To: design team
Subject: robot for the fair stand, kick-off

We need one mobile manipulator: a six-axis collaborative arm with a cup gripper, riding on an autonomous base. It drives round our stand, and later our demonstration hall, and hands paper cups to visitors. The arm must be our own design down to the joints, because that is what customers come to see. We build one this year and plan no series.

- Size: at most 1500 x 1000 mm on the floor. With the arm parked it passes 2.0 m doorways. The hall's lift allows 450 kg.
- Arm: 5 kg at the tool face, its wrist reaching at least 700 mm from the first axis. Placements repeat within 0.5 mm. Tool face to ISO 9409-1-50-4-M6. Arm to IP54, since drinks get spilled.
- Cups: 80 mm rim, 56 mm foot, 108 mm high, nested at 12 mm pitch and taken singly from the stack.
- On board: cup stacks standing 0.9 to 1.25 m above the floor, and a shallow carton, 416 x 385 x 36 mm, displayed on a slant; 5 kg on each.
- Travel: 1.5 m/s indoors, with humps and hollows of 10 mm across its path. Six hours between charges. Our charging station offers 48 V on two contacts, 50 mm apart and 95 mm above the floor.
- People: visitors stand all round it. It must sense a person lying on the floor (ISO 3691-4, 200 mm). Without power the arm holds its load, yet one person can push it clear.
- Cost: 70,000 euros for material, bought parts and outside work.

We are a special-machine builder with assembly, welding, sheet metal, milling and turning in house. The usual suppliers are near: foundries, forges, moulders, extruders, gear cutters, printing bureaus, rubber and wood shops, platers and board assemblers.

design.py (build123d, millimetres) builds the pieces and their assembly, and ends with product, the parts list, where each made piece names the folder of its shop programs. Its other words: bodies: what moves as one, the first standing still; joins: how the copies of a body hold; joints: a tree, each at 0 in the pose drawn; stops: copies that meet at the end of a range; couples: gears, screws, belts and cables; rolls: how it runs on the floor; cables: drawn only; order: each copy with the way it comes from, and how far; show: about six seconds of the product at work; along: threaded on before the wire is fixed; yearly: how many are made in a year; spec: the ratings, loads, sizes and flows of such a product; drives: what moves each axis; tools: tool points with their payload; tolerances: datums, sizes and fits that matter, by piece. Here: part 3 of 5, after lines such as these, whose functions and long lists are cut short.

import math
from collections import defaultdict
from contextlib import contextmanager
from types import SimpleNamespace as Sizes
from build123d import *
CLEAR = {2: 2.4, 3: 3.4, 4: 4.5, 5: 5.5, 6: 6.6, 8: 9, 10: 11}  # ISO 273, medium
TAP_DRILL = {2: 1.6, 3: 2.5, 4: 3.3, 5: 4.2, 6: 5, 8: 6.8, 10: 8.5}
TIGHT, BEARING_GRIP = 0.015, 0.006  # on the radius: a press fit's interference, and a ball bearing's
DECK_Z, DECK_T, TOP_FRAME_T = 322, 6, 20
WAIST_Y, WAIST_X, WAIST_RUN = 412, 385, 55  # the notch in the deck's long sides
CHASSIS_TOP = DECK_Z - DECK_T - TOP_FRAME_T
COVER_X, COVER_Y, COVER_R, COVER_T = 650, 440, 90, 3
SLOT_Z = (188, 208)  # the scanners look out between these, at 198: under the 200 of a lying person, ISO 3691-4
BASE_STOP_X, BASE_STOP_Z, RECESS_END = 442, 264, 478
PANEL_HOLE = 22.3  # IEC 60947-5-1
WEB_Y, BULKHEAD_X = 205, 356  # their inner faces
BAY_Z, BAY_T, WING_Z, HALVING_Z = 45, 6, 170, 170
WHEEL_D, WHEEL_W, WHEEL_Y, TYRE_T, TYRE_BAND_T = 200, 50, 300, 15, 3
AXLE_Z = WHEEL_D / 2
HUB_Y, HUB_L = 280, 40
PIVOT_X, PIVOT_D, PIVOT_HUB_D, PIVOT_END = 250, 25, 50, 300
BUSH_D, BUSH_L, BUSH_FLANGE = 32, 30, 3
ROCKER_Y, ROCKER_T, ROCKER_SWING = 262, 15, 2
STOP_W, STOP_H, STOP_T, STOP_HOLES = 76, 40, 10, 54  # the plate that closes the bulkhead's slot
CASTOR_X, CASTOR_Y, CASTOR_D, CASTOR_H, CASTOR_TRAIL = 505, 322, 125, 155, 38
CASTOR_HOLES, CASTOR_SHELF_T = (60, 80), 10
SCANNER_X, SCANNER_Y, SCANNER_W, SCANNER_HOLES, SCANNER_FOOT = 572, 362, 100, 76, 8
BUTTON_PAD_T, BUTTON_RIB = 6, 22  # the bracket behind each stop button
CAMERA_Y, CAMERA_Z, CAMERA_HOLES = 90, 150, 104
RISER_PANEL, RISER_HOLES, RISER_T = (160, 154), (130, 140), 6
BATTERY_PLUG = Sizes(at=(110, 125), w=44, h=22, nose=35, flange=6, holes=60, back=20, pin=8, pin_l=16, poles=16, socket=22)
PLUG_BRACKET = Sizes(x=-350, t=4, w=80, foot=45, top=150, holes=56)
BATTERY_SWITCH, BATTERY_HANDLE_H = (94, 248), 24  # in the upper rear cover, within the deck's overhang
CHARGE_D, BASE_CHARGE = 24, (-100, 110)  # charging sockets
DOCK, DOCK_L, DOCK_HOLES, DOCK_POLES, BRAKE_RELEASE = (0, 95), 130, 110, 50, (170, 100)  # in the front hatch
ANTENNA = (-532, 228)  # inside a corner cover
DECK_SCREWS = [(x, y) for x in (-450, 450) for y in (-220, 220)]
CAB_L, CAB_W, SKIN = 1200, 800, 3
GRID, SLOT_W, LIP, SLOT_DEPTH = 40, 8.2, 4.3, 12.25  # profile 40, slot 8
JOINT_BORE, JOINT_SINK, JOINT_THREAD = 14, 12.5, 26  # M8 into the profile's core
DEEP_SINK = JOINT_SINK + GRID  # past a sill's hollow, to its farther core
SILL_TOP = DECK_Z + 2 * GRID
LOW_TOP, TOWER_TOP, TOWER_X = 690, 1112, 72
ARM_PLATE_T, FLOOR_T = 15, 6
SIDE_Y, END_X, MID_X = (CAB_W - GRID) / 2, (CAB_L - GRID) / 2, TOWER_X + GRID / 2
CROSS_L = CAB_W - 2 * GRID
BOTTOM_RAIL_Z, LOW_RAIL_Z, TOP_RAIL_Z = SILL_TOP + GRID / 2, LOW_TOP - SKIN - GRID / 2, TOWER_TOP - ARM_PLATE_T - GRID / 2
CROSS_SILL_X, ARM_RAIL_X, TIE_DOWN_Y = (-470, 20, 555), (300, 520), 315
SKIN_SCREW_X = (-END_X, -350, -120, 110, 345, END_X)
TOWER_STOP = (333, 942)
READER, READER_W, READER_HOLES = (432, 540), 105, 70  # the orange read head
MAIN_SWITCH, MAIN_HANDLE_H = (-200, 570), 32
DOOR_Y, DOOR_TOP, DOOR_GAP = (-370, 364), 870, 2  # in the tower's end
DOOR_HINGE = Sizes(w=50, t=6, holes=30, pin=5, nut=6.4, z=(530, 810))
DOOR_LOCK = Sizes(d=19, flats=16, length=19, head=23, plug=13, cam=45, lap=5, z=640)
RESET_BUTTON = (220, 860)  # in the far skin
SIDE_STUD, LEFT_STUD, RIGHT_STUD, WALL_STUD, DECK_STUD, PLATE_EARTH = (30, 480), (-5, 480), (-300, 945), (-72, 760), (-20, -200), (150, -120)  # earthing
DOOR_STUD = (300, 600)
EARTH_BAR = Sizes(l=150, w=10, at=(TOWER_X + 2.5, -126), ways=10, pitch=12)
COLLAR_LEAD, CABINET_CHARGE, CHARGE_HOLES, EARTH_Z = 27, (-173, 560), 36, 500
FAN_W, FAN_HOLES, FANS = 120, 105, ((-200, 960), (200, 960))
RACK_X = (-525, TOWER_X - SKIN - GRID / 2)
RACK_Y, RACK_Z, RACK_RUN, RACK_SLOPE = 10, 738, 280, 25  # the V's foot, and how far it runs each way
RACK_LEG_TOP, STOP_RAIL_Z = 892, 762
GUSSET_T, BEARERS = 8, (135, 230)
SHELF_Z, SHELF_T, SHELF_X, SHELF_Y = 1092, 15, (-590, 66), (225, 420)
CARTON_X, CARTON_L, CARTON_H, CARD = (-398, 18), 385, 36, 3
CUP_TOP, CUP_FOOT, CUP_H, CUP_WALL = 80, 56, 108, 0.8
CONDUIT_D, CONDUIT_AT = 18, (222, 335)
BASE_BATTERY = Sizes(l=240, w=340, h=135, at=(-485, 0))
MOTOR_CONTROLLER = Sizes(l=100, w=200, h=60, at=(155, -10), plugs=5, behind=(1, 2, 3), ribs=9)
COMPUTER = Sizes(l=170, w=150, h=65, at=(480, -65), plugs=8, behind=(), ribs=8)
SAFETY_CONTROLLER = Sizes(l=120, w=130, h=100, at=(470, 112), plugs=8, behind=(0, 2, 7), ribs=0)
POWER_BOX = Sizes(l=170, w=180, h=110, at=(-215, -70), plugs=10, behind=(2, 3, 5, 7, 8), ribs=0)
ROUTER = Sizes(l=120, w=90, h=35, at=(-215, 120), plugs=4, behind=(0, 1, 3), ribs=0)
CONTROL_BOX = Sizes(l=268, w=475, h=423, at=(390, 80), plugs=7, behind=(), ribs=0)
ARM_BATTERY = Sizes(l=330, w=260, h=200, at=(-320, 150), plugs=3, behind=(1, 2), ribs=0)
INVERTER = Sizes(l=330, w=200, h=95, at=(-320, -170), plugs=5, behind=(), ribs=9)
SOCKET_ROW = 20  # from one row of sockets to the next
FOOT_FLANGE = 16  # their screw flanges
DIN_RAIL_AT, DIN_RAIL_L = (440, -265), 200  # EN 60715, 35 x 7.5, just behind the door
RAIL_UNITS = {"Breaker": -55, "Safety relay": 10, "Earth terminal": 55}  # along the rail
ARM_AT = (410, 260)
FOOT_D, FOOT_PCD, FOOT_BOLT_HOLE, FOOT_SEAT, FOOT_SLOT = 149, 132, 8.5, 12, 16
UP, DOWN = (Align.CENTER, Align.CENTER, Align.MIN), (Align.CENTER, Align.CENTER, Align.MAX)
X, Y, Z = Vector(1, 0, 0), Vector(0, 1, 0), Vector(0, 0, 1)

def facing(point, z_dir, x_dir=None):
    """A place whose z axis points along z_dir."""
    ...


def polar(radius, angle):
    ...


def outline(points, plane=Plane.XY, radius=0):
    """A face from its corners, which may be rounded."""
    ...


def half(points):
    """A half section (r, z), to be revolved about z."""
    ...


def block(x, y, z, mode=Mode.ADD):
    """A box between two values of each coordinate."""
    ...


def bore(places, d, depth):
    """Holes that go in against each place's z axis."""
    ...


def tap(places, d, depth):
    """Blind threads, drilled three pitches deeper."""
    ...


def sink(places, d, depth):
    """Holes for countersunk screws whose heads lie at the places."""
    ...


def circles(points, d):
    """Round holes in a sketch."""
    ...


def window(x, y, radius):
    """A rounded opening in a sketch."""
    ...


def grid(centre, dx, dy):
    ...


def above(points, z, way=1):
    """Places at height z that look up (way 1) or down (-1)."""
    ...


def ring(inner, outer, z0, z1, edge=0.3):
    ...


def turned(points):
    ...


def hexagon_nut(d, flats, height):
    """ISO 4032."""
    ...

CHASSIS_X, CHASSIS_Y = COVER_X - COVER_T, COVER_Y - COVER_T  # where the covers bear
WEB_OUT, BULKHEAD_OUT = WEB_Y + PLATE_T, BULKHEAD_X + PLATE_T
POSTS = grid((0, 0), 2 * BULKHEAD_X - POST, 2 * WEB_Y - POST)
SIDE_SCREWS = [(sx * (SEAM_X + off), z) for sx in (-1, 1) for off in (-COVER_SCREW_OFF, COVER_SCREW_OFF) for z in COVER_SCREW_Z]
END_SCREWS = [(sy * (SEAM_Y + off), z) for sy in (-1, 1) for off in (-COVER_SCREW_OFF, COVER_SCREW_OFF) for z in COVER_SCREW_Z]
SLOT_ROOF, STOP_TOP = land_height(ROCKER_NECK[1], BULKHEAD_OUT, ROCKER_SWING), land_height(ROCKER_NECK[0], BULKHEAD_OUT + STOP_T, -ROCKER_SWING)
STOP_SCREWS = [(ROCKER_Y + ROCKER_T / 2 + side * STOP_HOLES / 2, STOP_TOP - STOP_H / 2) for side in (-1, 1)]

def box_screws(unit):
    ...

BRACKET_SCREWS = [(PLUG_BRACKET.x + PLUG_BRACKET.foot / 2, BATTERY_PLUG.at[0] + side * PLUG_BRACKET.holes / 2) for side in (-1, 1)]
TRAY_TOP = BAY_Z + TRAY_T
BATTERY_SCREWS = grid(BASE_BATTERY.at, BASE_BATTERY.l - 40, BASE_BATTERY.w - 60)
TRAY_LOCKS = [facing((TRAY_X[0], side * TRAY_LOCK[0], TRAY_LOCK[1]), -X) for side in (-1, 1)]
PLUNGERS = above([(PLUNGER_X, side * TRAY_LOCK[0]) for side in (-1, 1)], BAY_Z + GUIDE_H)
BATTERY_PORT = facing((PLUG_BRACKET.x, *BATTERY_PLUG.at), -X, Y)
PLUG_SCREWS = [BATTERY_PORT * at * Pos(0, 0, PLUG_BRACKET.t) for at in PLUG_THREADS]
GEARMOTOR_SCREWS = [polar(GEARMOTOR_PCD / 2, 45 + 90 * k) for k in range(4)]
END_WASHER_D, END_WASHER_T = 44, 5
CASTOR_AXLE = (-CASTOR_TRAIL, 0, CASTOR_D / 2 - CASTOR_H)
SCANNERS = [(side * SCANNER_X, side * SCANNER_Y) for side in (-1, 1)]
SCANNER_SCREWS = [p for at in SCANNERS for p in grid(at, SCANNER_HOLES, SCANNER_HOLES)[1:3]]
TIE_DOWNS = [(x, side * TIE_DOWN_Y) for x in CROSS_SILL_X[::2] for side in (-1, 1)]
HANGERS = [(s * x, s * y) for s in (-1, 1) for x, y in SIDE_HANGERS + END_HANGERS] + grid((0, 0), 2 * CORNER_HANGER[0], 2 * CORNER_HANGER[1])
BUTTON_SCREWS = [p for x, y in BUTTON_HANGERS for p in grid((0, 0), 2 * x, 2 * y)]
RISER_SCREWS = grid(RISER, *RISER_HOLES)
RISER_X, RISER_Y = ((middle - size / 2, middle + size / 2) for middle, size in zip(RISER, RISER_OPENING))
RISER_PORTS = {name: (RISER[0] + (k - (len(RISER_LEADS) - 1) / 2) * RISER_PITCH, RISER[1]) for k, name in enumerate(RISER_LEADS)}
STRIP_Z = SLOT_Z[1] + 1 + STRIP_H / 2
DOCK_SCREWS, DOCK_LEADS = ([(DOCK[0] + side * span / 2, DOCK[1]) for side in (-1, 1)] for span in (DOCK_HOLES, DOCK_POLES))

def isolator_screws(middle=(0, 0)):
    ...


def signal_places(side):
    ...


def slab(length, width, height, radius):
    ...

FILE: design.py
def make_read_head():
    with BuildPart() as part:
        add(slab(READER_W, READER_W, 9, 4))
        with Locations((0, 0, 9)):
            Cone(14, 12, 1, align=UP)
        bore(above([(-READER_HOLES / 2, 0), (READER_HOLES / 2, 0)], 0, -1), 4, 7)
    return part.part


def make_scanner():
    """Hangs from z = 0, its window at the height of the slot; it is screwed on from below."""
    neck, holes = SLOT_Z[1] + 4 - CHASSIS_TOP, grid((0, 0), SCANNER_HOLES, SCANNER_HOLES)[1:3]
    with BuildPart() as part:
        with BuildSketch():
            RectangleRounded(SCANNER_W, SCANNER_W, 20)
        extrude(amount=neck)
        revolve(half([(0, neck), (45, neck), (39, neck - 26), (41, neck - 26), (41, neck - 31), (0, neck - 32)]), Axis.Z)
        bore(above(holes, neck, -1), 11, -neck - SCANNER_FOOT)
        bore(above(holes, 0), CLEAR[5], SCANNER_FOOT)
    return part.part


def make_camera():
    with BuildPart() as part:
        with BuildSketch():
            SlotOverall(CAMERA_HOLES + 16, 28)
        extrude(amount=-25)
        with GridLocations(27, 0, 3, 1):
            Cylinder(6, 2, align=UP)
        bore(above([(-CAMERA_HOLES / 2, 0), (CAMERA_HOLES / 2, 0)], 0), 4, 9)
    return part.part


def make_dock_contacts():
    """Two poles that meet the charging station; they are dead until it answers."""
    with BuildPart() as part:
        add(slab(DOCK_L, 40, 10, 5))
        with Locations((0, 0, 10)), GridLocations(DOCK_POLES, 0, 2, 1):
            Box(36, 26, 2, align=UP)
        bore(above([(-DOCK_HOLES / 2, 0), (DOCK_HOLES / 2, 0)], 0, -1), 4, 7)
    return part.part


def make_antenna():
    return slab(44, 20, 4, 3)


def socket_point(unit, k, row=0):
    """Where a box's k-th socket stands on its top; those of the control box are at its back."""
    end = -1 if unit is CONTROL_BOX else 1
    return end * (unit.l / 2 - 18 - row * SOCKET_ROW), (k - (unit.plugs - 1) / 2) * (unit.w - 10) / unit.plugs


def add_sockets(unit):
    with Locations(*above([socket_point(unit, k) for k in range(unit.plugs)] + [socket_point(unit, k, 1) for k in unit.behind], unit.h)):
        Box(14, 13, 8, align=UP)


def case(unit):
    """A bought box on two screw flanges, with cooling ribs and sockets on top."""
    ribs, second_row = unit.ribs, SOCKET_ROW * bool(unit.behind)
    with BuildPart() as part:
        with BuildSketch():
            RectangleRounded(unit.l, unit.w + 2 * FOOT_FLANGE, 4)
            circles(grid((0, 0), unit.l - 30, unit.w + FOOT_FLANGE), CLEAR[5])
        extrude(amount=2)
        with BuildSketch(Plane.XY.offset(2)):
            RectangleRounded(unit.l, unit.w - 4, 6)
        extrude(amount=unit.h - 2)
        if ribs:
            with Locations((-14 - second_row / 2, 0, unit.h)), GridLocations(0, (unit.w - 24) / ribs, 1, ribs):
                Box(unit.l - 44 - second_row, (unit.w - 24) / ribs / 2, 12, mode=Mode.SUBTRACT)
        add_sockets(unit)
    return part.part


def plug(unit, k, row=0):
    """The mouth of a box's k-th socket."""
    floor = SILL_TOP + FLOOR_T if unit in CABINET_UNITS else BAY_Z
    return Vector(*unit.at, floor + unit.h + 8) + Vector(socket_point(unit, k, row))


BATTERY_THREADS = above([tuple(Vector(p) - Vector(BASE_BATTERY.at))[:2] for p in BATTERY_SCREWS], 0, -1)


def make_base_battery():
    """Slides out at the rear on its tray; its charging socket looks through the hatch, and its power socket is sunk in its inner end."""
    b, p, (y, z) = BASE_BATTERY, BATTERY_PLUG, BASE_CHARGE
    mouth = facing((-COVER_X - b.at[0], y, z - TRAY_TOP), -X)
    with BuildPart() as part:
        add(slab(b.l, b.w - 4, b.h, 6))
        with BuildSketch(Plane.YZ.offset(b.l / 2)):
            with Locations((p.at[0], p.at[1] - TRAY_TOP)):
                RectangleRounded(p.w + 0.6, p.h + 0.6, 4)
        extrude(amount=-p.socket, mode=Mode.SUBTRACT)
        bore([facing((b.l / 2 - p.socket, p.at[0] + side * p.poles / 2, p.at[1] - TRAY_TOP), X) for side in (-1, 1)], p.pin, p.pin_l)  # sprung contact sleeves
        with Locations(mouth):
            Cylinder(CHARGE_D / 2, COVER_X + b.at[0] - b.l / 2, align=DOWN)
        bore([mouth], CHARGE_D - 5, 18)
        bore(BATTERY_THREADS, 5, 10)
    return part.part


def make_motor_controller():
    return case(MOTOR_CONTROLLER)


def make_computer():
    return case(COMPUTER)


def make_safety_controller():
    return case(SAFETY_CONTROLLER)


def make_power_box():
    return case(POWER_BOX)


def make_router():
    return case(ROUTER)


def make_arm_battery():
    return case(ARM_BATTERY)


def make_inverter():
    return case(INVERTER)


def make_control_box():
    c = CONTROL_BOX
    with BuildPart() as part:
        add(case(c))
        block((c.l / 2, c.l / 2 + 12), (12 - c.w / 2, c.w / 2 - 12), (25, c.h - 10))  # its door swings out through the cabinet's
        block((-15, 15), (-80, 80), (c.h, c.h + 38))  # handle
        block((-15, 15), (-60, 60), (c.h, c.h + 24), Mode.SUBTRACT)
    return part.part

def make_din_rail():
    section = [(-17.5, 7.5), (-17.5, 6.5), (-13.5, 6.5), (-13.5, 0), (13.5, 0), (13.5, 6.5), (17.5, 6.5), (17.5, 7.5), (12.5, 7.5), (12.5, 1), (-12.5, 1), (-12.5, 7.5)]
    with BuildPart() as part:
        extrude(outline(section, Plane.XZ), DIN_RAIL_L / 2, both=True)
        bore(above([(0, side * (DIN_RAIL_L / 2 - 12)) for side in (-1, 1)], 1), CLEAR[5], 1)
    return part.part


def rail_unit(width, height):
    with BuildPart() as part:
        block((-43, 43), (-width / 2, width / 2), (4, 50))
        block((-22, 22), (-width / 2, width / 2), (50, height))
        block((-17.5, 17.5), (-width, width), (6.5, 7.5), Mode.SUBTRACT)  # its clip holds the rail's lips
        block((-15, 15), (-width, width), (0, 7), Mode.SUBTRACT)
    return part.part


def make_breaker():
    return rail_unit(36, 76)


def make_safety_relay():
    return rail_unit(45, 110)


def make_earth_terminal():
    return rail_unit(8, 54)


def make_earth_lug():
    """Its barrel lies along x."""
    with BuildPart() as part:
        Cylinder(6.5, 1, align=UP)
        block((5, 18), (-2.5, 2.5), (0, 1))
        block((8, 18), (-2.5, 2.5), (0, 5))
        bore([Pos(0, 0, 1)], CLEAR[5], 1)
    return part.part


def make_earth_stud():
    """Clinched flush into a skin, whose inner face is at z = 0."""
    return turned([(0, -SKIN), (2.5 + TIGHT, -SKIN), (2.5 + TIGHT, 0), (2.5, 0), (2.5, 8.5), (2, 9), (0, 9)])


def make_earth_nut():
    return hexagon_nut(5, 8, 4.7)


EARTH_BAR_SCREWS = [(EARTH_BAR.at[0], EARTH_BAR.at[1] + side * (EARTH_BAR.l / 2 - 8)) for side in (-1, 1)]


def make_earth_bar():
    b = EARTH_BAR
    with BuildPart() as part:
        Box(b.w, b.l, b.w, align=UP)
        with GridLocations(0, b.pitch, 1, b.ways):
            Cylinder(3.5, b.w + 3, align=UP)
        bore(above([(0, y - b.at[1]) for _, y in EARTH_BAR_SCREWS], b.w), CLEAR[5], b.w)
    return part.part


CHARGE_SCREWS = [(side * CHARGE_HOLES / 2, 0) for side in (-1, 1)]


def make_charging_socket():
    """Its flange lies behind the skin, at z = 0, and its mouth is flush."""
    with BuildPart() as part:
        with BuildSketch():
            SlotOverall(CHARGE_HOLES + 12, CHARGE_D + 4)
            circles(CHARGE_SCREWS, 4)
        extrude(amount=-6)
        with Locations((0, 0, SKIN)):
            Cylinder(CHARGE_D / 2, 30, align=DOWN)
        bore([Pos(0, 0, SKIN)], CHARGE_D - 5, 18)
    return part.part


RISER_SOCKET_END, RISER_PLUG_END = -19, 48


def make_riser_socket():
    """M12 panel socket, IEC 61076-2-101 and -111; its M16 x 1.5 stub is screwed into the panel."""
    return turned([(0, RISER_SOCKET_END), (6, RISER_SOCKET_END), (6, -15), (8, -15), (8, 0), (10, 0), (10, 4), (6, 4), (6, -5), (0, -5)])


def make_riser_plug():
    return turned([(0, -4), (5.5, -4), (6, -3.5), (6, 4), (8, 4), (8, 18), (7, 18), (7, 36), (5, RISER_PLUG_END), (0, RISER_PLUG_END)])


def make_fan():
    with BuildPart() as part:
        with BuildSketch():
            RectangleRounded(FAN_W, FAN_W, 6)
            Circle(FAN_W / 2 - 2.5, mode=Mode.SUBTRACT)
            Circle(21)
            with PolarLocations(FAN_W / 4 + 9, 7):
                Rectangle(FAN_W / 2 - 19, 3, rotation=12)
            circles(grid((0, 0), FAN_HOLES, FAN_HOLES), 4)
        extrude(amount=-25)
    return part.part


def make_conduit_elbow():
    """Right-angled fitting with an M20 stub; the conduit leaves along +x."""
    with BuildPart() as part:
        Cylinder(10, ARM_PLATE_T - 3, align=DOWN)
        Cylinder(17, 36, align=UP)
        with Locations(facing((0, 0, 19), X)):
            Cylinder(14.5, 38, align=UP)
        bore([Pos(0, 0, 24)], 14, 50)
        bore([facing((38, 0, 19), X)], CONDUIT_D + 0.4, 38)
    return part.part


# ================================================================ cabinet: profiles
def slot_side(angle, middle):
    """One slot of the profile, anticlockwise, in the face that looks along angle."""
    h = GRID / 2
    points = [(h, -SLOT_W / 2), (h - LIP, -SLOT_W / 2), (h - LIP, -10.2), (12.2, -10.2), (h - SLOT_DEPTH, -5.75)]
    return [tuple(Vector(p).rotate(Axis.Z, angle) + Vector(middle))[:2] for p in points + [(a, -b) for a, b in points[::-1]]]


def corner_of(angle, middle):
    h = GRID / 2
    return [tuple(Vector(p).rotate(Axis.Z, angle) + Vector(middle))[:2] for p in ((h, h - 2.5), (h - 0.7, h - 0.7), (h - 2.5, h))]


def profile_section(cells):
    """Outline and hollows of the 40 x 40 profile, or of the 40 x 80 with its long side along y."""
    top, low = (0, (cells - 1) * GRID / 2), (0, (1 - cells) * GRID / 2)
    rim = [*slot_side(0, top), *corner_of(0, top), *slot_side(90, top), *corner_of(90, top), *slot_side(180, top)]
    rim += (slot_side(180, low) if cells > 1 else []) + [*corner_of(180, low), *slot_side(270, low), *corner_of(270, low)] + (slot_side(0, low) if cells > 1 else [])
    cores = [[(x + polar(TAP_DRILL[8] / 2, a)[0], y + polar(TAP_DRILL[8] / 2, a)[1]) for a in range(0, 360, 30)] for x, y in sorted({top, low})]
    square = lambda x, y: [(x - 2.7, y - 2.7), (x + 2.7, y - 2.7), (x + 2.7, y + 2.7), (x - 2.7, y + 2.7)]
    corners = [square(x, y) for x, y in grid((0, 0), 30.2, 30.2 + (cells - 1) * GRID)]
    side = [(5.75, -12.25), (10.2, -7.6), (17.9, -7.6), (17.9, 7.6), (10.2, 7.6), (5.75, 12.25)]
    return rim, cores + corners + ([side + [(-x, -y) for x, y in side]] if cells > 1 else [])


def member(length, ends=(), cross=(), cells=1, mitre=0, thread=JOINT_THREAD):
    """A length of profile along z, about its middle. ends: which are tapped M8; cross: places of the screws that join it to others."""
    rim, hollows = profile_section(cells)
    with BuildPart() as part:
        with BuildSketch():
            add(outline(rim))
            for hollow in hollows:
                add(outline(hollow), mode=Mode.SUBTRACT)
        extrude(amount=length / 2 + GRID * bool(mitre), both=True)
        for way in (-1, 1) if mitre else ():
            split(bisect_by=Plane((0, 0, way * length / 2), z_dir=(0, -way * math.sin(math.radians(mitre)), way * math.cos(math.radians(mitre)))), keep=Keep.BOTTOM)
        if ends:
            bore([facing((0, (k - (cells - 1) / 2) * GRID, way * length / 2), Z * way) for way in ends for k in range(cells)], 8, thread)
        for at, sunk in cross:
            bore([at], CLEAR[8], 2 * GRID)
            if sunk:
                bore([at], JOINT_BORE, sunk)
    return part.part


def through(stations, way, sunk=JOINT_SINK, y=0, reach=GRID / 2):
    """Joint screws that enter a member from the side that looks along way."""
    return [(facing(way * reach + Vector(0, y, s), way), sunk) for s in stations]


# Members that lie along the base have their z along x and their y upright; so have those that lie across it along y.
UPRIGHTS_X = (-END_X, MID_X, END_X)
LOW_RAIL_L, TOP_RAIL_L = CAB_L / 2 + TOWER_X, CAB_L / 2 - TOWER_X
LOW_RAIL_X, TOP_RAIL_X = TOWER_X - LOW_RAIL_L / 2, TOWER_X + TOP_RAIL_L / 2
POST_FOOT = SILL_TOP + GRID
SHORT_POST_L, TALL_POST_L = LOW_RAIL_Z - GRID / 2 - POST_FOOT, TOP_RAIL_Z - GRID / 2 - POST_FOOT
RACK_LEG_Y, SHELF_POST_Y = RACK_Y - RACK_RUN - GRID / 2, RACK_Y + RACK_RUN + GRID / 2
SLOPE_L, BEARER_L = RACK_RUN / math.cos(math.radians(RACK_SLOPE)), RACK_X[1] - RACK_X[0] - GRID


def sill(side):
    ties = [hole for y in (-GRID / 2, GRID / 2) for hole in through(CROSS_SILL_X, X * side, y=y)]
    return member(CAB_L, cross=ties + through(UPRIGHTS_X, -Y, DEEP_SINK, reach=GRID), cells=2)


def make_near_sill():
    return sill(-1)


def make_far_sill():
    return sill(1)


def make_sill_cap():
    """Its two pegs are pushed into the profile's cores."""
    with BuildPart() as part:
        add(slab(GRID, 2 * GRID, SKIN, 3))
        with GridLocations(0, GRID, 1, 2):
            Cylinder(TAP_DRILL[8] / 2 - 0.08, 8, align=DOWN)
    return part.part


def make_cross_sill():
    return member(CROSS_L, (-1, 1), through((-TIE_DOWN_Y, TIE_DOWN_Y), Y, DEEP_SINK, reach=GRID), cells=2)


def make_middle_sill():
    return member(CROSS_L, (-1, 1), cells=2)


def make_bottom_rail():
    return member(CAB_L, cross=through(UPRIGHTS_X, -Y, 0))


def make_short_post():
    return member(SHORT_POST_L, (-1, 1))


def make_end_post():
    return member(TALL_POST_L, (-1, 1))


def make_middle_post():
    return member(TALL_POST_L, (-1, 1), through([LOW_RAIL_Z - POST_FOOT - TALL_POST_L / 2], X))


def low_rail(side):
    return member(LOW_RAIL_L, (1,), through([-END_X - LOW_RAIL_X], Y) + through([x - LOW_RAIL_X for x in RACK_X], X * side), thread=15)


def make_near_low_rail():
    return low_rail(-1)


def make_far_low_rail():
    return low_rail(1)


def top_rail(side):
    return member(TOP_RAIL_L, cross=through([x - TOP_RAIL_X for x in UPRIGHTS_X[1:]], Y) + through([x - TOP_RAIL_X for x in ARM_RAIL_X], X * side))


def make_near_top_rail():
    return top_rail(-1)


def make_far_top_rail():
    return top_rail(1)


def make_deck_rail():
    return member(CROSS_L, (-1, 1), through((RACK_LEG_Y, SHELF_POST_Y), -Y))


def make_arm_rail():
    return member(CROSS_L, (-1, 1))


def make_rack_leg():
    return member(RACK_LEG_TOP - LOW_TOP, (-1,))


def make_shelf_post():
    return member(SHELF_Z - LOW_TOP, (-1, 1))


def make_slope_rail():
    return member(SLOPE_L, mitre=RACK_SLOPE)


def carton_rail(side):
    return member(SLOPE_L, cross=through([s - SLOPE_L / 2 for s in BEARERS], X * side), mitre=RACK_SLOPE)


def make_left_carton_rail():
    return carton_rail(1)


def make_right_carton_rail():
    return carton_rail(-1)


def make_bearer():
    return member(BEARER_L, (-1, 1))


def make_stop_rail():
    return member(BEARER_L - 2 * GUSSET_T, (-1, 1))


VEE_HOLES = [polar(s, a) for s in (45, 85) for a in (RACK_SLOPE, 180 - RACK_SLOPE)]
KNEE_HOLES = [polar(-s, RACK_SLOPE) for s in (18, 42)] + [(GRID / 2, -45), (GRID / 2, -5)]


def make_vee_gusset():
    """About the foot of the V."""
    (x, y), lift = polar(100, RACK_SLOPE), STOP_RAIL_Z - RACK_Z
    with BuildPart() as part:
        with BuildSketch():
            add(outline([(0, -19), (x + 7, y - 15), (x - 7, y + 15), (20, lift + 18), (-20, lift + 18), (7 - x, y + 15), (-x - 7, y - 15)], radius=4))
            circles(VEE_HOLES, CLEAR[5])
        extrude(amount=GUSSET_T)
        sink([Pos(0, lift, GUSSET_T)], 8, GUSSET_T)
    return part.part


def make_knee_gusset():
    """About the upper end of a sloping rail."""
    x, y = polar(-54, RACK_SLOPE)
    with BuildPart() as part:
        with BuildSketch():
            add(outline([(x + 7, y - 15), (0, -60), (GRID - 3, -60), (GRID - 3, 17), (0, 17), (x - 7, y + 15)], radius=4))
            circles(KNEE_HOLES, CLEAR[5])
        extrude(amount=GUSSET_T / 2, both=True)
    return part.part


# ================================================================ cabinet: skins and plates
SKIN_TOP = TOWER_TOP - 2
SIDE_SKIN_SCREWS = ([(x, BOTTOM_RAIL_Z) for x in SKIN_SCREW_X] + [(x, LOW_RAIL_Z) for x in SKIN_SCREW_X[:3]] + [(x, TOP_RAIL_Z) for x in (MID_X, 335, END_X)])
SIDE_POST_SCREWS = [(MID_X, LOW_RAIL_Z), (MID_X, 873), (END_X, 622), (END_X, 850)]
LEFT_SKIN_SCREWS, RIGHT_SKIN_SCREWS, WALL_SCREWS = ([(y, z) for y in (-SIDE_Y, SIDE_Y) for z in rows] for rows in ((470, 615), (470, 750, 1030), (725, 1030)))
LOW_DECK_SCREWS = [(x, y) for x in (-470, -235, 0) for y in (-SIDE_Y, SIDE_Y)]
PLATE_SIDE_SCREWS = [(x, y) for x in (135, 545) for y in (-SIDE_Y, SIDE_Y)]
PLATE_RAIL_SCREWS = [(x, y) for x in ARM_RAIL_X for y in (-150, 150, 310)]
FLOOR_SCREWS = [(x, y) for x in CROSS_SILL_X for y in (-345, 345)]
CABINET_UNITS = (CONTROL_BOX, ARM_BATTERY, INVERTER)
DIN_RAIL = Pos(*DIN_RAIL_AT, SILL_TOP + FLOOR_T) * Rot(0, 0, 90)
DIN_RAIL_SCREWS = [(DIN_RAIL_AT[0] + side * (DIN_RAIL_L / 2 - 12), DIN_RAIL_AT[1]) for side in (-1, 1)]
READER_SCREWS = [(READER[0] + side * READER_HOLES / 2, READER[1]) for side in (-1, 1)]


def side_skin(reader):
    x, step = CAB_L / 2, TOWER_X - SKIN
    with BuildPart() as part:
        with BuildSketch():
            add(outline([(-x, SILL_TOP), (x, SILL_TOP), (x, SKIN_TOP), (step, SKIN_TOP), (step, LOW_TOP), (-x, LOW_TOP)], radius=2))
            circles(SIDE_SKIN_SCREWS + SIDE_POST_SCREWS, CLEAR[5])
            circles([TOWER_STOP], PANEL_HOLE)
            circles([SIDE_STUD], 5)
            circles([(TOWER_STOP[0], TOWER_STOP[1] - COLLAR_LEAD)], 4)
            if reader:
                circles(READER_SCREWS, CLEAR[4])
                circles([READER], 10)
            else:
                circles([RESET_BUTTON], PANEL_HOLE)
                circles([CABINET_CHARGE], CHARGE_D + 0.6)
                circles([(CABINET_CHARGE[0] + x, CABINET_CHARGE[1]) for x, _ in CHARGE_SCREWS], CLEAR[4])
        extrude(amount=SKIN)
    return part.part


def make_near_skin():
    return side_skin(True)


def make_far_skin():
    return side_skin(False)


def sheet_between(u, v):
    add(outline([(u[0], v[0]), (u[1], v[0]), (u[1], v[1]), (u[0], v[1])], radius=2))


def vent(middle):
    """Slots in a sketch, inside a fan's circle."""
    for k in range(-4, 5):
        with Locations((middle[0], middle[1] + 11 * k)):
            SlotOverall(2 * round(math.sqrt(56 ** 2 - (11 * k) ** 2)) - 4, 6, mode=Mode.SUBTRACT)


def make_left_skin():
    with BuildPart() as part:
        with BuildSketch():
            sheet_between((-CAB_W / 2, CAB_W / 2), (SILL_TOP, LOW_TOP))
            circles(LEFT_SKIN_SCREWS, CLEAR[5])
            circles([LEFT_STUD], 5)
            circles([MAIN_SWITCH], PANEL_HOLE)
            circles(isolator_screws(MAIN_SWITCH), CLEAR[4])
            for y in (40, 200):
                vent((y, 540))
        extrude(amount=SKIN)
    return part.part


HINGE_Y, LOCK_AT = DOOR_Y[1] + DOOR_GAP / 2, (DOOR_LOCK.cam - DOOR_LOCK.lap - CROSS_L / 2, DOOR_LOCK.z)


def hinge_holes(side, middle=(0, 0)):
    """Those of the leaf on the door (-1) or on the post (1)."""
    return [(middle[0] + side * DOOR_HINGE.holes / 2, middle[1] + up * DOOR_HINGE.holes / 2) for up in (-1, 1)]


DOOR_SCREWS, JAMB_SCREWS = ([p for z in DOOR_HINGE.z for p in hinge_holes(side, (HINGE_Y, z))] for side in (-1, 1))


def make_right_skin():
    with BuildPart() as part:
        with BuildSketch():
            sheet_between((-CAB_W / 2, CAB_W / 2), (SILL_TOP, SKIN_TOP))
            window((DOOR_Y[0] - DOOR_GAP, DOOR_Y[1] + DOOR_GAP), (DECK_Z, DOOR_TOP + DOOR_GAP), 4)
            circles(RIGHT_SKIN_SCREWS + JAMB_SCREWS, CLEAR[5])
            circles([RIGHT_STUD], 5)
            for fan in FANS:
                vent(fan)
                circles(grid(fan, FAN_HOLES, FAN_HOLES), CLEAR[4])
        extrude(amount=SKIN)
    return part.part


def make_door():
    """Lies flush in the right skin and shuts on the two end posts."""
    with BuildPart() as part:
        with BuildSketch():
            sheet_between(DOOR_Y, (SILL_TOP + DOOR_GAP, DOOR_TOP))
            circles(DOOR_SCREWS, DOOR_HINGE.nut)
            circles([DOOR_STUD], 5)
            with BuildSketch(mode=Mode.SUBTRACT), Locations(LOCK_AT):
                Circle(DOOR_LOCK.d / 2 + 0.1)
                Rectangle(2 * DOOR_LOCK.d, DOOR_LOCK.flats + 0.2, mode=Mode.INTERSECT)
        extrude(amount=SKIN)
    return part.part


def hinge_leaf(side, knuckles):
    """Lies on z = 0, with the pin along y; the leaf on the post (1) holds the pin."""
    h = DOOR_HINGE
    with BuildPart() as part:
        block((side * h.t, side * h.w / 2), (-h.w / 2, h.w / 2), (0, h.t))
        for start, end in knuckles:
            block((0, side * h.t), (start, end), (1, h.t))
            with Locations(facing((0, start, h.t), Y)):
                Cylinder(h.t - 0.5, end - start, align=UP)
        with Locations(facing((0, 0, h.t), Y)):
            Cylinder(h.pin / 2 - 0.05 * (side > 0), h.w, mode=Mode.ADD if side > 0 else Mode.SUBTRACT)
        sink(above(hinge_holes(side), h.t - 0.2), 5, h.t)
    return part.part


def make_post_hinge_leaf():
    w = DOOR_HINGE.w
    return hinge_leaf(1, ((-w / 2, -w / 4), (w / 4, w / 2)))


def make_door_hinge_leaf():
    return hinge_leaf(-1, ((-DOOR_HINGE.w / 4, DOOR_HINGE.w / 4 - 0.2),))


def make_cam_lock_barrel():
    c = DOOR_LOCK
    with BuildPart() as part:
        Cylinder(c.d / 2, c.length, align=DOWN)
        Box(c.d, c.flats, 2 * c.length, mode=Mode.INTERSECT)
        Cylinder(c.head / 2, 2.5, align=UP)
        chamfer(part.edges().group_by(Axis.Z)[-1], 1)
        Hole(c.plug / 2 + 0.05)
    return part.part


CAM_ROOT = -DOOR_LOCK.length - 0.2


def make_cam_lock_plug():
    with BuildPart() as part:
        with Locations((0, 0, 2.5)):
            Cylinder(DOOR_LOCK.plug / 2, 2.5 - CAM_ROOT, align=DOWN)
            Box(2.3, 7.8, 16.5, align=DOWN, mode=Mode.SUBTRACT)  # keyway
    return part.part


def make_cam_lock_cam():
    """With the screw that holds it on the plug's square. Locked, it points along x, behind the lip of the post's slot."""
    c = DOOR_LOCK
    with BuildPart() as part:
        with BuildSketch(Plane.XY.offset(CAM_ROOT)):
            with Locations(((c.cam - c.flats / 2) / 2, 0)):
                RectangleRounded(c.cam + c.flats / 2, c.flats, 3)
        extrude(amount=-2)
        with BuildSketch(Plane.XY.offset(CAM_ROOT - 2)):
            RegularPolygon(4, 6, major_radius=False)
        extrude(amount=-3.5)
    return part.part


def make_cam_lock_nut():
    return hexagon_nut(DOOR_LOCK.d, 22, 3)


def make_hinge_nut():
    """Self-clinching, M5; the door's inner face is at z = 0."""
    r = DOOR_HINGE.nut / 2
    return turned([(2.5, -0.9), (r, -0.9), (r, 0), (4.35, 0), (4.35, 2), (2.5, 2)])


def make_tower_wall():
    with BuildPart() as part:
        with BuildSketch():
            sheet_between((-CAB_W / 2, CAB_W / 2), (LOW_TOP, SKIN_TOP))
            circles(WALL_SCREWS, CLEAR[5])
            circles([WALL_STUD], 5)
        extrude(amount=SKIN)
    return part.part


def make_low_deck():
    with BuildPart() as part:
        with BuildSketch():
            sheet_between((-CAB_L / 2, TOWER_X), (-CAB_W / 2, CAB_W / 2))
            circles(LOW_DECK_SCREWS, CLEAR[5])
            circles([DECK_STUD], 5)
            circles([(x, y) for x in RACK_X for y in (RACK_LEG_Y, SHELF_POST_Y)], CLEAR[8])
        extrude(amount=SKIN)
    return part.part


def make_floor_plate():
    with BuildPart() as part:
        with BuildSketch():
            sheet_between((2 - CAB_L / 2, CAB_L / 2 - 2), (2 - CROSS_L / 2, CROSS_L / 2 - 2))
            circles(FLOOR_SCREWS, CLEAR[5])
            circles([p for unit in CABINET_UNITS for p in box_screws(unit)] + DIN_RAIL_SCREWS + EARTH_BAR_SCREWS, 5)
            circles(TIE_DOWNS, JOINT_BORE + 2)  # a key reaches the tie-downs
            window(RISER_X, (-CAB_W / 2, RISER_Y[1]), 12)  # a hand reaches the riser's plugs
        extrude(amount=FLOOR_T)
    return part.part


FOOT_BOLTS = [tuple(Vector(ARM_AT) + Vector(polar(FOOT_PCD / 2, 45 + 90 * k)))[:2] for k in range(4)]
FOOT_DOWELS = [(ARM_AT[0] + side * FOOT_PCD / 2, ARM_AT[1]) for side in (-1, 1)]


def make_arm_plate():
    with BuildPart() as part:
        with BuildSketch():
            sheet_between((TOWER_X, CAB_L / 2), (-CAB_W / 2, CAB_W / 2))
            circles(PLATE_SIDE_SCREWS + PLATE_RAIL_SCREWS, CLEAR[5])
            circles(FOOT_BOLTS + FOOT_DOWELS, 8)
            circles([ARM_AT], 40)
            circles([CONDUIT_AT], 20)
        extrude(amount=ARM_PLATE_T)
        tap(above([PLATE_EARTH], 0, -1), 5, 10)
    return part.part


SHELF_SCREWS = [(x, SHELF_POST_Y) for x in RACK_X]


def make_shelf():
    (x0, x1), (y0, y1) = SHELF_X, SHELF_Y
    with BuildPart() as part:
        with BuildSketch():
            add(outline([(x0, y0), (x1, y0), (x1, y1), (x0, y1)], radius=12))
        extrude(amount=SHELF_T)
        sink(above(SHELF_SCREWS, SHELF_T), 8, SHELF_T)
    return part.part


# ================================================================ what the robot carries
def cup_radius(z):
    return (CUP_FOOT + (CUP_TOP - 4 - CUP_FOOT) * z / CUP_H) / 2


def cups(height):
    """One paper cup, or a stack of them."""
    rims = [p for z in range(CUP_H, height + 1, 12) for p in ((cup_radius(CUP_H) - 0.6, z - 4), (CUP_TOP / 2, z - 2.5), (CUP_TOP / 2, z - 0.5), (cup_radius(CUP_H), z))]
    floor = height - CUP_H + 6
    return turned([(0, 5), (CUP_FOOT / 2 - 1, 5), (CUP_FOOT / 2 - 1, 0), (CUP_FOOT / 2, 0), *rims, (cup_radius(CUP_H) - CUP_WALL, height), (cup_radius(6) - CUP_WALL, floor), (0, floor)])


def make_cup():
    return cups(CUP_H)


def make_cup_stack():
    return cups(CUP_H + 72)


def make_tall_cup_stack():
    return cups(CUP_H + 120)


def make_plant():
    """Stands on a cup's floor."""
    with BuildPart() as part:
        revolve(half([(0, 6), (cup_radius(6) - 2, 6), (cup_radius(CUP_H - 15) - 2, CUP_H - 15), (2.5, CUP_H - 15), (2, CUP_H + 95), (0, CUP_H + 95)]), Axis.Z)
        for k in range(7):
            with BuildSketch(Plane(Location((0, 0, CUP_H + 12 + 12 * k)) * Rot(0, 0, 137 * k) * Rot(0, -30 - 4 * k, 0))):
                with Locations((20, 0)):
                    Ellipse(21, 10)
            extrude(amount=1)
    return part.part


def make_mat():
    return ring(0, 82, 0, 5, 1)


def make_dish():
    return turned([(0, 0), (64, 0), (70, 22), (66, 22), (61, 4), (0, 4)])


def make_carton():
    with BuildPart() as part:
        block(CARTON_X, (0, CARTON_L), (0, CARTON_H))
        block((CARTON_X[0] + CARD, CARTON_X[1] - CARD), (CARD, CARTON_L - CARD), (CARD, CARTON_H), Mode.SUBTRACT)
    return part.part


# ================================================================ where the copies go, and in which order
places, bodies, joins = defaultdict(list), defaultdict(list, chassis=[]), []
joints, couples, drives, stops, cables = [], [], [], [], []
order_stack = [[]]


def way(at, direction=Z):
    """A direction of a place, in the product's frame."""
    return ((at * Pos(Vector(direction))).position - at.position).normalized()


def spot(at, point=(0, 0, 0)):
    return (at * Pos(Vector(point))).position


def listed(vector):
    return [round(v, 4) + 0 for v in vector]


def copy_of(piece, at, body):
    places[piece].append(at)
    bodies[body].append(name := f"{piece}-{len(places[piece])}")
    return name


def step(names, origin=None, travel=30, **more):
    """One step of the assembly; origin is the way that the copies come from."""
    order_stack[-1].append({"put": list(names), **({} if origin is None else {"from": listed(origin), "travel": travel}), **more})


def put(piece, at, origin=None, travel=30, body="chassis", **joined):
    """A copy that goes in by a step of its own; joined: weld=[copies] and the like."""
    name = copy_of(piece, at, body)
    step([name], origin, travel)
    joins.extend([name, other, how] for how, others in joined.items() for other in others)
    return name


def screws(size, spots, body="chassis", brought=None, sunk=0):
    """Screws go in along their axes; those that look the same way share a step. brought: the move that takes them out of the frame."""
    # Every screw takes medium threadlocker; the joins list none
    batches, travel = defaultdict(list), int(size.rpartition("x")[2]) + max(15, sunk + 2.5)
    for at in spots:
        batches[tuple(listed(way(at)))].append(copy_of(f"Screw {size}", at, body))
    for origin, names in batches.items():
        step(names, path=[listed(Vector(origin) * travel), listed(brought)]) if brought else step(names, origin, travel)


def slot_nuts(faces):
    """Hammer nuts, set in their slots; each face is a place on the profile's outside with x along the slot."""
    for at in faces:
        step([copy_of("Slot nut", at * Pos(0, 0, -LIP), "chassis")], way(at), 15, turn={"at": listed(at.position), "axis": listed(way(at)), "angle": 90})


@contextmanager
def built_aside(name, origin=None, travel=30, **more):
    order_stack.append([])
    yield
    steps = order_stack.pop()
    order_stack[-1].append({"group": name, "steps": steps})
    step([f"@{name}"], origin, travel, **more)


def hinge(name, on, moves, at, axis, **more):
    joints.append({"name": name, "type": "hinge", "on": on, "moves": moves, "at": listed(at), "axis": listed(axis), **more})


HALF_TURN = Rot(0, 0, 180)


def weld_chassis():
    floors = [put("Front bay floor", Pos(0, 0, BAY_Z - BAY_T))]
    webs = [put("Far web", Location(), Z, 50, weld=floors), put("Near web", Location(), Z, 50, weld=floors)]
    floors.append(put("Rear bay floor", Pos(0, 0, BAY_Z - BAY_T), -Z, 20, weld=webs))
    for piece, web_plate in zip(("Far tray guide", "Near tray guide"), webs):
        put(piece, Location(), Z, 260, weld=[web_plate, floors[1]])
    bulkheads = [put("Bulkhead", turn, Z, 260, weld=webs) for turn in (Location(), HALF_TURN)]
    for x, y in POSTS:
        put("Load post", Pos(x, y, BAY_Z), Z, 260, weld=[bulkheads[x < 0], webs[y < 0]])
    for side in (1, -1):
        put("Castor shelf", facing((-CASTOR_X, side * CASTOR_Y, CASTOR_H + CASTOR_SHELF_T / 2), Z * -side, -X), Z, 150, weld=[webs[side < 0], bulkheads[1]])


def fit_castor(name, x, y, body):
    at = Pos(x, y, CASTOR_H)
    step([copy_of("Castor plate", at, body), copy_of("Castor fork", at, f"{name} fork"), wheel := copy_of("Castor wheel", at, f"{name} wheel")], -Z, 30)
    screws("ISO4762 M8x12", [at * p for p in above(grid((0, 0), *CASTOR_HOLES), -3, -1)], body)
    hinge(f"{name} swivel", body, f"{name} fork", at.position, Z, holds_by="load")
    hinge(f"{name} axle", f"{name} fork", f"{name} wheel", spot(at, CASTOR_AXLE), Y)
    return [f"{name} axle", wheel]


def fit_running_gear():
    wheels, rockers = [], {}
    for name, side in (("left", 1), ("right", -1)):
        rocker, wheel, out = f"{name} rocker", f"{name} wheel", Y * side
        axle, pivot = facing((0, 0, AXLE_Z), out, X), facing((PIVOT_X, 0, AXLE_Z), out, X)
        with built_aside(rocker, -Z, 220):
            arm = rockers[side] = put("Rocker", facing((0, side * (ROCKER_Y + ROCKER_T / 2), AXLE_Z), -Y, X), body=rocker)
            hub = put("Rocker hub", pivot * Pos(0, 0, WEB_OUT + BUSH_FLANGE + 0.3), out, 90, rocker, weld=[arm])
            put("Rocker shelf", facing((CASTOR_X, side * CASTOR_Y, CASTOR_H + CASTOR_SHELF_T / 2), Z * side, X), -Z, 20, rocker, weld=[arm])
            put("Rocker bush", pivot * Pos(0, 0, PIVOT_END - BUSH_FLANGE - 0.3), out, 30, rocker, press=[hub])
            put("Rocker bush", pivot * facing((0, 0, WEB_OUT + BUSH_FLANGE + 0.3), -Z), -out, 30, rocker, press=[hub])
            step(motor := [copy_of("Wheel gearmotor", axle, rocker), copy_of("Wheel gearmotor shaft", axle, wheel)], -out, 70)
            screws("ISO4762 M8x30", [axle * p for p in above(GEARMOTOR_SCREWS, ROCKER_Y + ROCKER_T)], rocker)
            put("Wheel key", axle, X, 10, wheel, press=motor[1:])
            with built_aside(wheel, out, 45):
                hub = put("Wheel hub", axle, body=wheel)
                step([steel := copy_of("Tyre band", axle, wheel), tyre := copy_of("Tyre", axle, wheel)], out, 55)
                joins.append([steel, hub, "glue"])
            put("End washer", axle * Pos(0, 0, HUB_Y + HUB_L), out, 35, wheel)
            screws("ISO4762 M8x20", [axle * Pos(0, 0, HUB_Y + HUB_L + END_WASHER_T)], wheel)
        # The floor sets rocker and castors; the rocker leaves its level only on uneven ground
        hinge(rocker, "chassis", rocker, pivot.position, Y, range=[-ROCKER_SWING, ROCKER_SWING], holds_by="load")
        hinge(wheel, rocker, wheel, (0, side * (WHEEL_Y + WHEEL_W / 2), AXLE_Z), Y)
        drives.append({"joint": wheel, "by": motor, "rated": 27, "peak": 75, "speed": 1150, "brake": True})
        wheels.append([wheel, tyre])
    put("Cross shaft", facing((PIVOT_X, 0, AXLE_Z), Y), -Y, 2 * PIVOT_END + 10)
    for name, side in (("left", 1), ("right", -1)):
        end = facing((PIVOT_X, side * PIVOT_END, AXLE_Z), Y * side)
        put("End washer", end, Y * side, 20)
        screws("ISO4762 M8x20", [end * Pos(0, 0, END_WASHER_T)])
        stop = put("Rocker stop", facing((BULKHEAD_OUT, side * (ROCKER_Y + ROCKER_T / 2), STOP_TOP - STOP_H / 2), X, Y), -Z, 80)
        screws("ISO4762 M8x16", [facing((BULKHEAD_X, side * y, z), -X) for y, z in STOP_SCREWS])
        stops.extend({"joint": f"{name} rocker", "at": swing, "between": [rockers[side], other]} for swing, other in ((-ROCKER_SWING, "Bulkhead-1"), (ROCKER_SWING, stop)))
        wheels.append(fit_castor(f"front {name} castor", CASTOR_X, side * CASTOR_Y, f"{name} rocker"))
        wheels.append(fit_castor(f"rear {name} castor", -CASTOR_X, side * CASTOR_Y, "chassis"))
    return wheels


def fit_box(piece, unit, floor, origin=Z, travel=260):
    put(piece, Pos(*unit.at, floor), origin, travel)
    screws("ISO7380 M5x8", above(box_screws(unit), floor + 2))


def fit_button(head, at, collar=None):
    if collar:
        put(collar, at, way(at), 10)
    put(head, at, way(at), 20)
    put("Contact block", at, -way(at), 15)


def fit_isolator(handle, at):
    put(handle, at, way(at), 20)
    put("Isolator", at, -way(at), 20)
    screws("ISO7380 M4x12", [at * p for p in above(isolator_screws(), 2)])


def fit_battery_plug():
    put("Plug bracket", Location(), Z, 260)
    screws("ISO7380 M5x10", above(BRACKET_SCREWS, BAY_Z + PLUG_BRACKET.t))
    put("Battery plug", BATTERY_PORT, -X, 60)
    screws("ISO7380 M4x10", PLUG_SCREWS)


BASE_ISOLATOR, ARM_ISOLATOR = facing((-COVER_X, *BATTERY_SWITCH), -X, -Y), facing((-CAB_L / 2 - SKIN, *MAIN_SWITCH), -X, -Y)
ANTENNA_AT = facing((ANTENNA[0], CHASSIS_Y, ANTENNA[1]), -Y, X)


def dress_front_hatch():
    for y in (-CAMERA_Y, CAMERA_Y):
        put("Depth camera", at := facing((CHASSIS_X, y, CAMERA_Z), X, Y), -X, 40)
        screws("ISO7380 M4x10", [at * Pos(side * CAMERA_HOLES / 2, 0, COVER_T) for side in (-1, 1)])
    put("Dock contacts", facing((COVER_X, *DOCK), X, Y), X, 10)
    screws("ISO7380 M4x8", [facing((CHASSIS_X, *p), -X) for p in DOCK_SCREWS])
    fit_button("Brake release", facing((COVER_X, *BRAKE_RELEASE), X, Y))

def cover_base():
    frame = Pos(0, 0, CHASSIS_TOP)
    with built_aside("top frame", Z, 120):
        put("Top frame", frame)
        for at in SCANNERS:
            put("Laser scanner", frame * Pos(*at), -Z, 20)
        screws("ISO4762 M5x20", above(SCANNER_SCREWS, CHASSIS_TOP - SCANNER_FOOT, -1), sunk=80)
        for turn in (Location(), HALF_TURN):
            for piece, side in (("Left corner cover", 1), ("Right corner cover", -1)):
                with built_aside(f"corner {len(places['Stop button']) + 1}", -Z, 110):
                    corner = put(piece, turn)
                    for at in signal_places(side):
                        put("Signal light", turn * at, way(turn * at), 10, glue=[corner])
                    fit_button("Stop button", turn * facing((BASE_STOP_X, side * WAIST_Y, BASE_STOP_Z), Y * side, X))
                    if turn is HALF_TURN and side < 0:
                        put("Antenna", ANTENNA_AT, -Y, 10, glue=[corner])
            upper = put("Upper side cover", turn, -Z, 20)
            put("Light strip", turn * facing((0, WAIST_Y, STRIP_Z), Y, X), way(turn, Y), 10, glue=[upper])
        put("Upper end cover", Rot(0, 0, -90), -Z, 20)
        with built_aside("rear cover", -Z, 100):
            put("Upper rear cover", Rot(0, 0, 90))
            fit_isolator("Battery switch", BASE_ISOLATOR)
        with built_aside("riser panel", -Z, 20):
            put("Riser panel", frame * Pos(0, 0, -RISER_T))
            step([copy_of(f"Riser {name} socket", frame * Pos(*p), "chassis") for name, p in RISER_PORTS.items()], Z, 25)
        screws("ISO7380 M5x12", above(HANGERS, CHASSIS_TOP - COVER_T, -1))
        screws("ISO7380 M5x16", above(BUTTON_SCREWS, CHASSIS_TOP - BUTTON_PAD_T, -1) + above(RISER_SCREWS, CHASSIS_TOP - RISER_T, -1))
    screws("ISO4762 M10x30", above(POSTS, CHASSIS_TOP + TOP_FRAME_T - 11))
    with built_aside("battery on its tray", -X, 300):
        put("Battery tray", Location())
        put("Base battery", Pos(*BASE_BATTERY.at, TRAY_TOP), X, 30)
        screws("ISO10642 M5x12", above(BATTERY_SCREWS, BAY_Z, -1))
    screws("ISO4762 M6x16", TRAY_LOCKS)
    for at in PLUNGERS:
        step([copy_of("Plunger body", at, "chassis"), copy_of("Plunger pin", at, "chassis")], path=[[0, 0, 100], [-80, 0, 0]])
    for turn, end in ((Location(), "Front hatch"), (HALF_TURN, "Rear hatch")):
        put("Side hatch", turn, way(turn, Y), 40)
        with built_aside(end, way(turn, X), 55):
            put(end, turn * Rot(0, 0, -90))
            if end == "Front hatch":
                dress_front_hatch()
        for piece, side in (("Left bumper", 1), ("Right bumper", -1)):
            put(piece, turn, way(turn, (1, side, 0)), 60)
    for turn in (Location(), HALF_TURN):
        screws("ISO7380 M5x10", [turn * facing((x, COVER_Y, z), Y) for x, z in SIDE_SCREWS] + [turn * facing((COVER_X, y, z), X) for y, z in END_SCREWS])
    put("Deck", Pos(0, 0, DECK_Z - DECK_T), Z, 20)
    screws("ISO10642 M5x16", above(DECK_SCREWS, DECK_Z))


def lengthwise(x, y, z):
    return facing((x, y, z), X, Y)


def crosswise(x, z, y=0):
    return facing((x, y, z), Y, -X)


def joint_screws(size, faces, brought=None, sunk=JOINT_SINK):
    """M8 screws, sunk until their heads bear on a profile's core."""
    screws(size, [at * Pos(0, 0, -sunk) for at in faces], brought=brought, sunk=sunk)


def build_frame():
    sill_z, sides = DECK_Z + GRID, (("Near", -1), ("Far", 1))
    put("Near sill", lengthwise(0, -SIDE_Y, sill_z))
    for x, piece in zip(CROSS_SILL_X, ("Cross sill", "Middle sill", "Cross sill")):
        put(piece, crosswise(x, sill_z), Y, 20)
    put("Far sill", lengthwise(0, SIDE_Y, sill_z), Y, 20)
    joint_screws("ISO4762 M8x50", [facing((x, side * CAB_W / 2, sill_z + dz), Y * side) for _, side in sides for x in CROSS_SILL_X for dz in (-GRID / 2, GRID / 2)])
    for (name, side), end in ((sill, end) for sill in sides for end in (-1, 1)):
        put("Sill cap", facing((end * CAB_L / 2, side * SIDE_Y, sill_z), X * end, Y), X * end, 15, press=[f"{name} sill-1"])
    for _, side in sides:
        put("Bottom rail", lengthwise(0, side * SIDE_Y, BOTTOM_RAIL_Z), Z, 20)
        for piece, x, length in zip(("Short post", "Middle post", "End post"), UPRIGHTS_X, (SHORT_POST_L, TALL_POST_L, TALL_POST_L)):
            put(piece, Pos(x, side * SIDE_Y, POST_FOOT + length / 2), Z, 20)
    joint_screws("ISO4762 M8x90", above([(x, side * SIDE_Y) for _, side in sides for x in UPRIGHTS_X], DECK_Z, -1), sunk=DEEP_SINK)
    for rail, x, z, ties, tie in (("low rail", LOW_RAIL_X, LOW_RAIL_Z, RACK_X, "Deck rail"), ("top rail", TOP_RAIL_X, TOP_RAIL_Z, ARM_RAIL_X, "Arm rail")):
        for name, side in sides:
            put(f"{name} {rail}", lengthwise(x, side * SIDE_Y, z), Z, 20)
        for at in ties:
            put(tie, crosswise(at, z), Z, 50)
        joint_screws("ISO4762 M8x50", [facing((at, side * CAB_W / 2, z), Y * side) for _, side in sides for at in ties])
    for _, side in sides:
        joint_screws("ISO4762 M8x50", [Pos(x, side * SIDE_Y, z + GRID / 2) for x, z in zip(UPRIGHTS_X, (LOW_RAIL_Z, TOP_RAIL_Z, TOP_RAIL_Z))])
        joint_screws("ISO4762 M8x40", [facing((TOWER_X + GRID, side * SIDE_Y, LOW_RAIL_Z), X)])


# Each skin is earthed by a stud on a bare spot of its inner face; a lug's barrel lies along its place's x.
EARTH_STUDS = {"Low deck": facing((*DECK_STUD, LOW_TOP - SKIN), -Z, Y), "Tower wall": facing((TOWER_X, *WALL_STUD), X, -Z),
               "Near skin": facing((SIDE_STUD[0], -CAB_W / 2, SIDE_STUD[1]), Y, Z), "Far skin": facing((SIDE_STUD[0], CAB_W / 2, SIDE_STUD[1]), -Y, Z),
               "Left skin": facing((-CAB_L / 2, *LEFT_STUD), X, Z), "Right skin": facing((CAB_L / 2, *RIGHT_STUD), -X, -Z),
               "Door": facing((CAB_L / 2, *DOOR_STUD), -X, -Z)}
PLATE_LUG = facing((*PLATE_EARTH, TOWER_TOP - ARM_PLATE_T), -Z, Y)


def put_skin(piece, at, body="chassis"):
    skin, stud = put(piece, at, body=body), EARTH_STUDS[piece]
    put("Earth stud", stud, -way(stud), 15, body, press=[skin])
    put("Earth lug", stud, way(stud), 12, body)
    put("Earth nut", stud * Pos(0, 0, 1), way(stud), 12, body)


def fit_skin(piece, at, faces, origin, size="ISO7380 M5x12", thickness=SKIN):
    """A sheet on the frame; faces are the places of its screws on the profiles."""
    slot_nuts(faces)
    if piece in EARTH_STUDS:
        with built_aside(piece, origin, 20):
            put_skin(piece, at)
    else:
        put(piece, at, origin, 20)
    screws(size, [face * Pos(0, 0, thickness) for face in faces])


def slope(side):
    """Along the rack's rail toward the viewer (-1) or away (1): z up the slope, y square to it and upward."""
    return facing((0, RACK_Y, RACK_Z), (0, *polar(1, 90 - side * (90 - RACK_SLOPE))), X * -side)


def build_rack():
    for x in RACK_X:
        put("Rack leg", Pos(x, RACK_LEG_Y, (LOW_TOP + RACK_LEG_TOP) / 2), Z, 20)
        put("Shelf post", Pos(x, SHELF_POST_Y, (LOW_TOP + SHELF_Z) / 2), Z, 20)
    joint_screws("ISO4762 M8x50", above([(x, y) for x in RACK_X for y in (RACK_LEG_Y, SHELF_POST_Y)], LOW_RAIL_Z - GRID / 2, -1), X * -CAB_L)
    inner = {1: RACK_X[0] + GRID / 2, -1: RACK_X[1] - GRID / 2}  # the rack's inner faces, by the way that they look
    middle = sum(RACK_X) / 2
    with built_aside("rack", Z, 400):
        put("Stop rail", lengthwise(middle, RACK_Y, STOP_RAIL_Z))
        for (look, face), x, piece in zip(inner.items(), RACK_X, ("Left carton rail", "Right carton rail")):
            gusset = facing((face + look * GUSSET_T, RACK_Y, RACK_Z), X * -look, Y * -look)
            put("Vee gusset", gusset, X * -look, 20)
            screws("ISO10642 M8x30", [gusset * Pos(0, STOP_RAIL_Z - RACK_Z, GUSSET_T)])
            for rail, side in ((piece, 1), ("Slope rail", -1)):
                faces = [facing(spot(Pos(face, 0, 0) * slope(side), (0, 0, s)), X * look, way(slope(side))) for s in (45, 85)]
                with built_aside(f"{rail} {look}", X * -look, 20):
                    put(rail, Pos(x, 0, 0) * slope(side) * Pos(0, 0, SLOPE_L / 2))
                    slot_nuts(faces)
                screws("ISO7380 M5x16", [at * Pos(0, 0, GUSSET_T) for at in faces])
        for s in BEARERS:
            put("Bearer", Pos(middle, 0, 0) * slope(1) * facing((0, 0, s), X, Y), way(slope(1), Y), 50)
        joint_screws("ISO4762 M8x50", [facing(spot(Pos(face - look * GRID, 0, 0) * slope(1), (0, 0, s)), X * -look) for look, face in inner.items() for s in BEARERS])
    for look, face in inner.items():
        for side in (-1, 1):
            knee = facing(spot(Pos(face, 0, 0) * slope(side), (0, 0, SLOPE_L)), X * side, Y * side)
            along = [way(slope(side))] * 2 + [Z] * 2
            faces = [facing(spot(knee, hole), X * look, slot) for hole, slot in zip(KNEE_HOLES, along)]
            fit_skin("Knee gusset", Pos(look * GUSSET_T / 2, 0, 0) * knee, faces, X * look, "ISO7380 M5x16", GUSSET_T)
    shelf = put("Shelf", Pos(0, 0, SHELF_Z), Z, 20)
    screws("ISO10642 M8x35", above(SHELF_SCREWS, SHELF_Z + SHELF_T))
    return shelf


CONDUIT_FITTING = Pos(*CONDUIT_AT, TOWER_TOP) * Rot(0, 0, -90)
POST_LUG = facing((MID_X, -CROSS_L / 2, EARTH_Z), Y, Z)


def build_cabinet():
    with built_aside("cabinet frame", Z, 20):
        build_frame()
    joint_screws("ISO4762 M8x50", above(TIE_DOWNS, SILL_TOP), sunk=DEEP_SINK)
    fit_skin("Low deck", Pos(0, 0, LOW_TOP - SKIN), [Pos(*p, LOW_TOP - SKIN) for p in LOW_DECK_SCREWS], Z)
    fit_skin("Tower wall", facing((TOWER_X - SKIN, 0, 0), X, Y), [facing((TOWER_X, y, z), -X, Z) for y, z in WALL_SCREWS], -X)
    shelf = build_rack()
    floor = SILL_TOP + FLOOR_T
    slot_nuts(faces := [facing((*p, SILL_TOP), Z, Y) for p in FLOOR_SCREWS])
    with built_aside("equipment floor", X, CAB_L):
        put("Floor plate", Pos(0, 0, SILL_TOP))
        for piece, unit in zip(("Control box", "Arm battery", "Inverter"), CABINET_UNITS):
            fit_box(piece, unit, floor, travel=20)
        rail = put("DIN rail", DIN_RAIL, Z, 20)
        screws("ISO7380 M5x6", above(DIN_RAIL_SCREWS, floor + 1))
        for piece, y in RAIL_UNITS.items():
            put(piece, DIN_RAIL * Pos(0, y, 0), way(DIN_RAIL, Y * y), 120, clamp=[rail])
        put("Earth bar", Pos(*EARTH_BAR.at, floor), Z, 20)
        screws("ISO7380 M5x16", above(EARTH_BAR_SCREWS, floor + EARTH_BAR.w))
    screws("ISO7380 M5x16", [face * Pos(0, 0, FLOOR_T) for face in faces])
    step([copy_of(f"Riser {name} plug", Pos(*p, CHASSIS_TOP), "chassis") for name, p in RISER_PORTS.items()], Z, 120)
    fit_skin("Earth lug", POST_LUG, [POST_LUG], Y, "ISO7380 M5x10", 1)
    under = TOWER_TOP - ARM_PLATE_T
    faces = [Pos(*p, under) for p in PLATE_SIDE_SCREWS] + [facing((*p, under), Z, Y) for p in PLATE_RAIL_SCREWS]
    slot_nuts(faces)
    with built_aside("arm plate", Z, 20):
        put("Arm plate", Pos(0, 0, under))
        put("Earth lug", PLATE_LUG, -Z, 10)
        screws("ISO7380 M5x10", [PLATE_LUG * Pos(0, 0, 1)])
    screws("ISO7380 M5x25", [face * Pos(0, 0, ARM_PLATE_T) for face in faces])
    put("Conduit elbow", CONDUIT_FITTING, Z, 20)
    return shelf
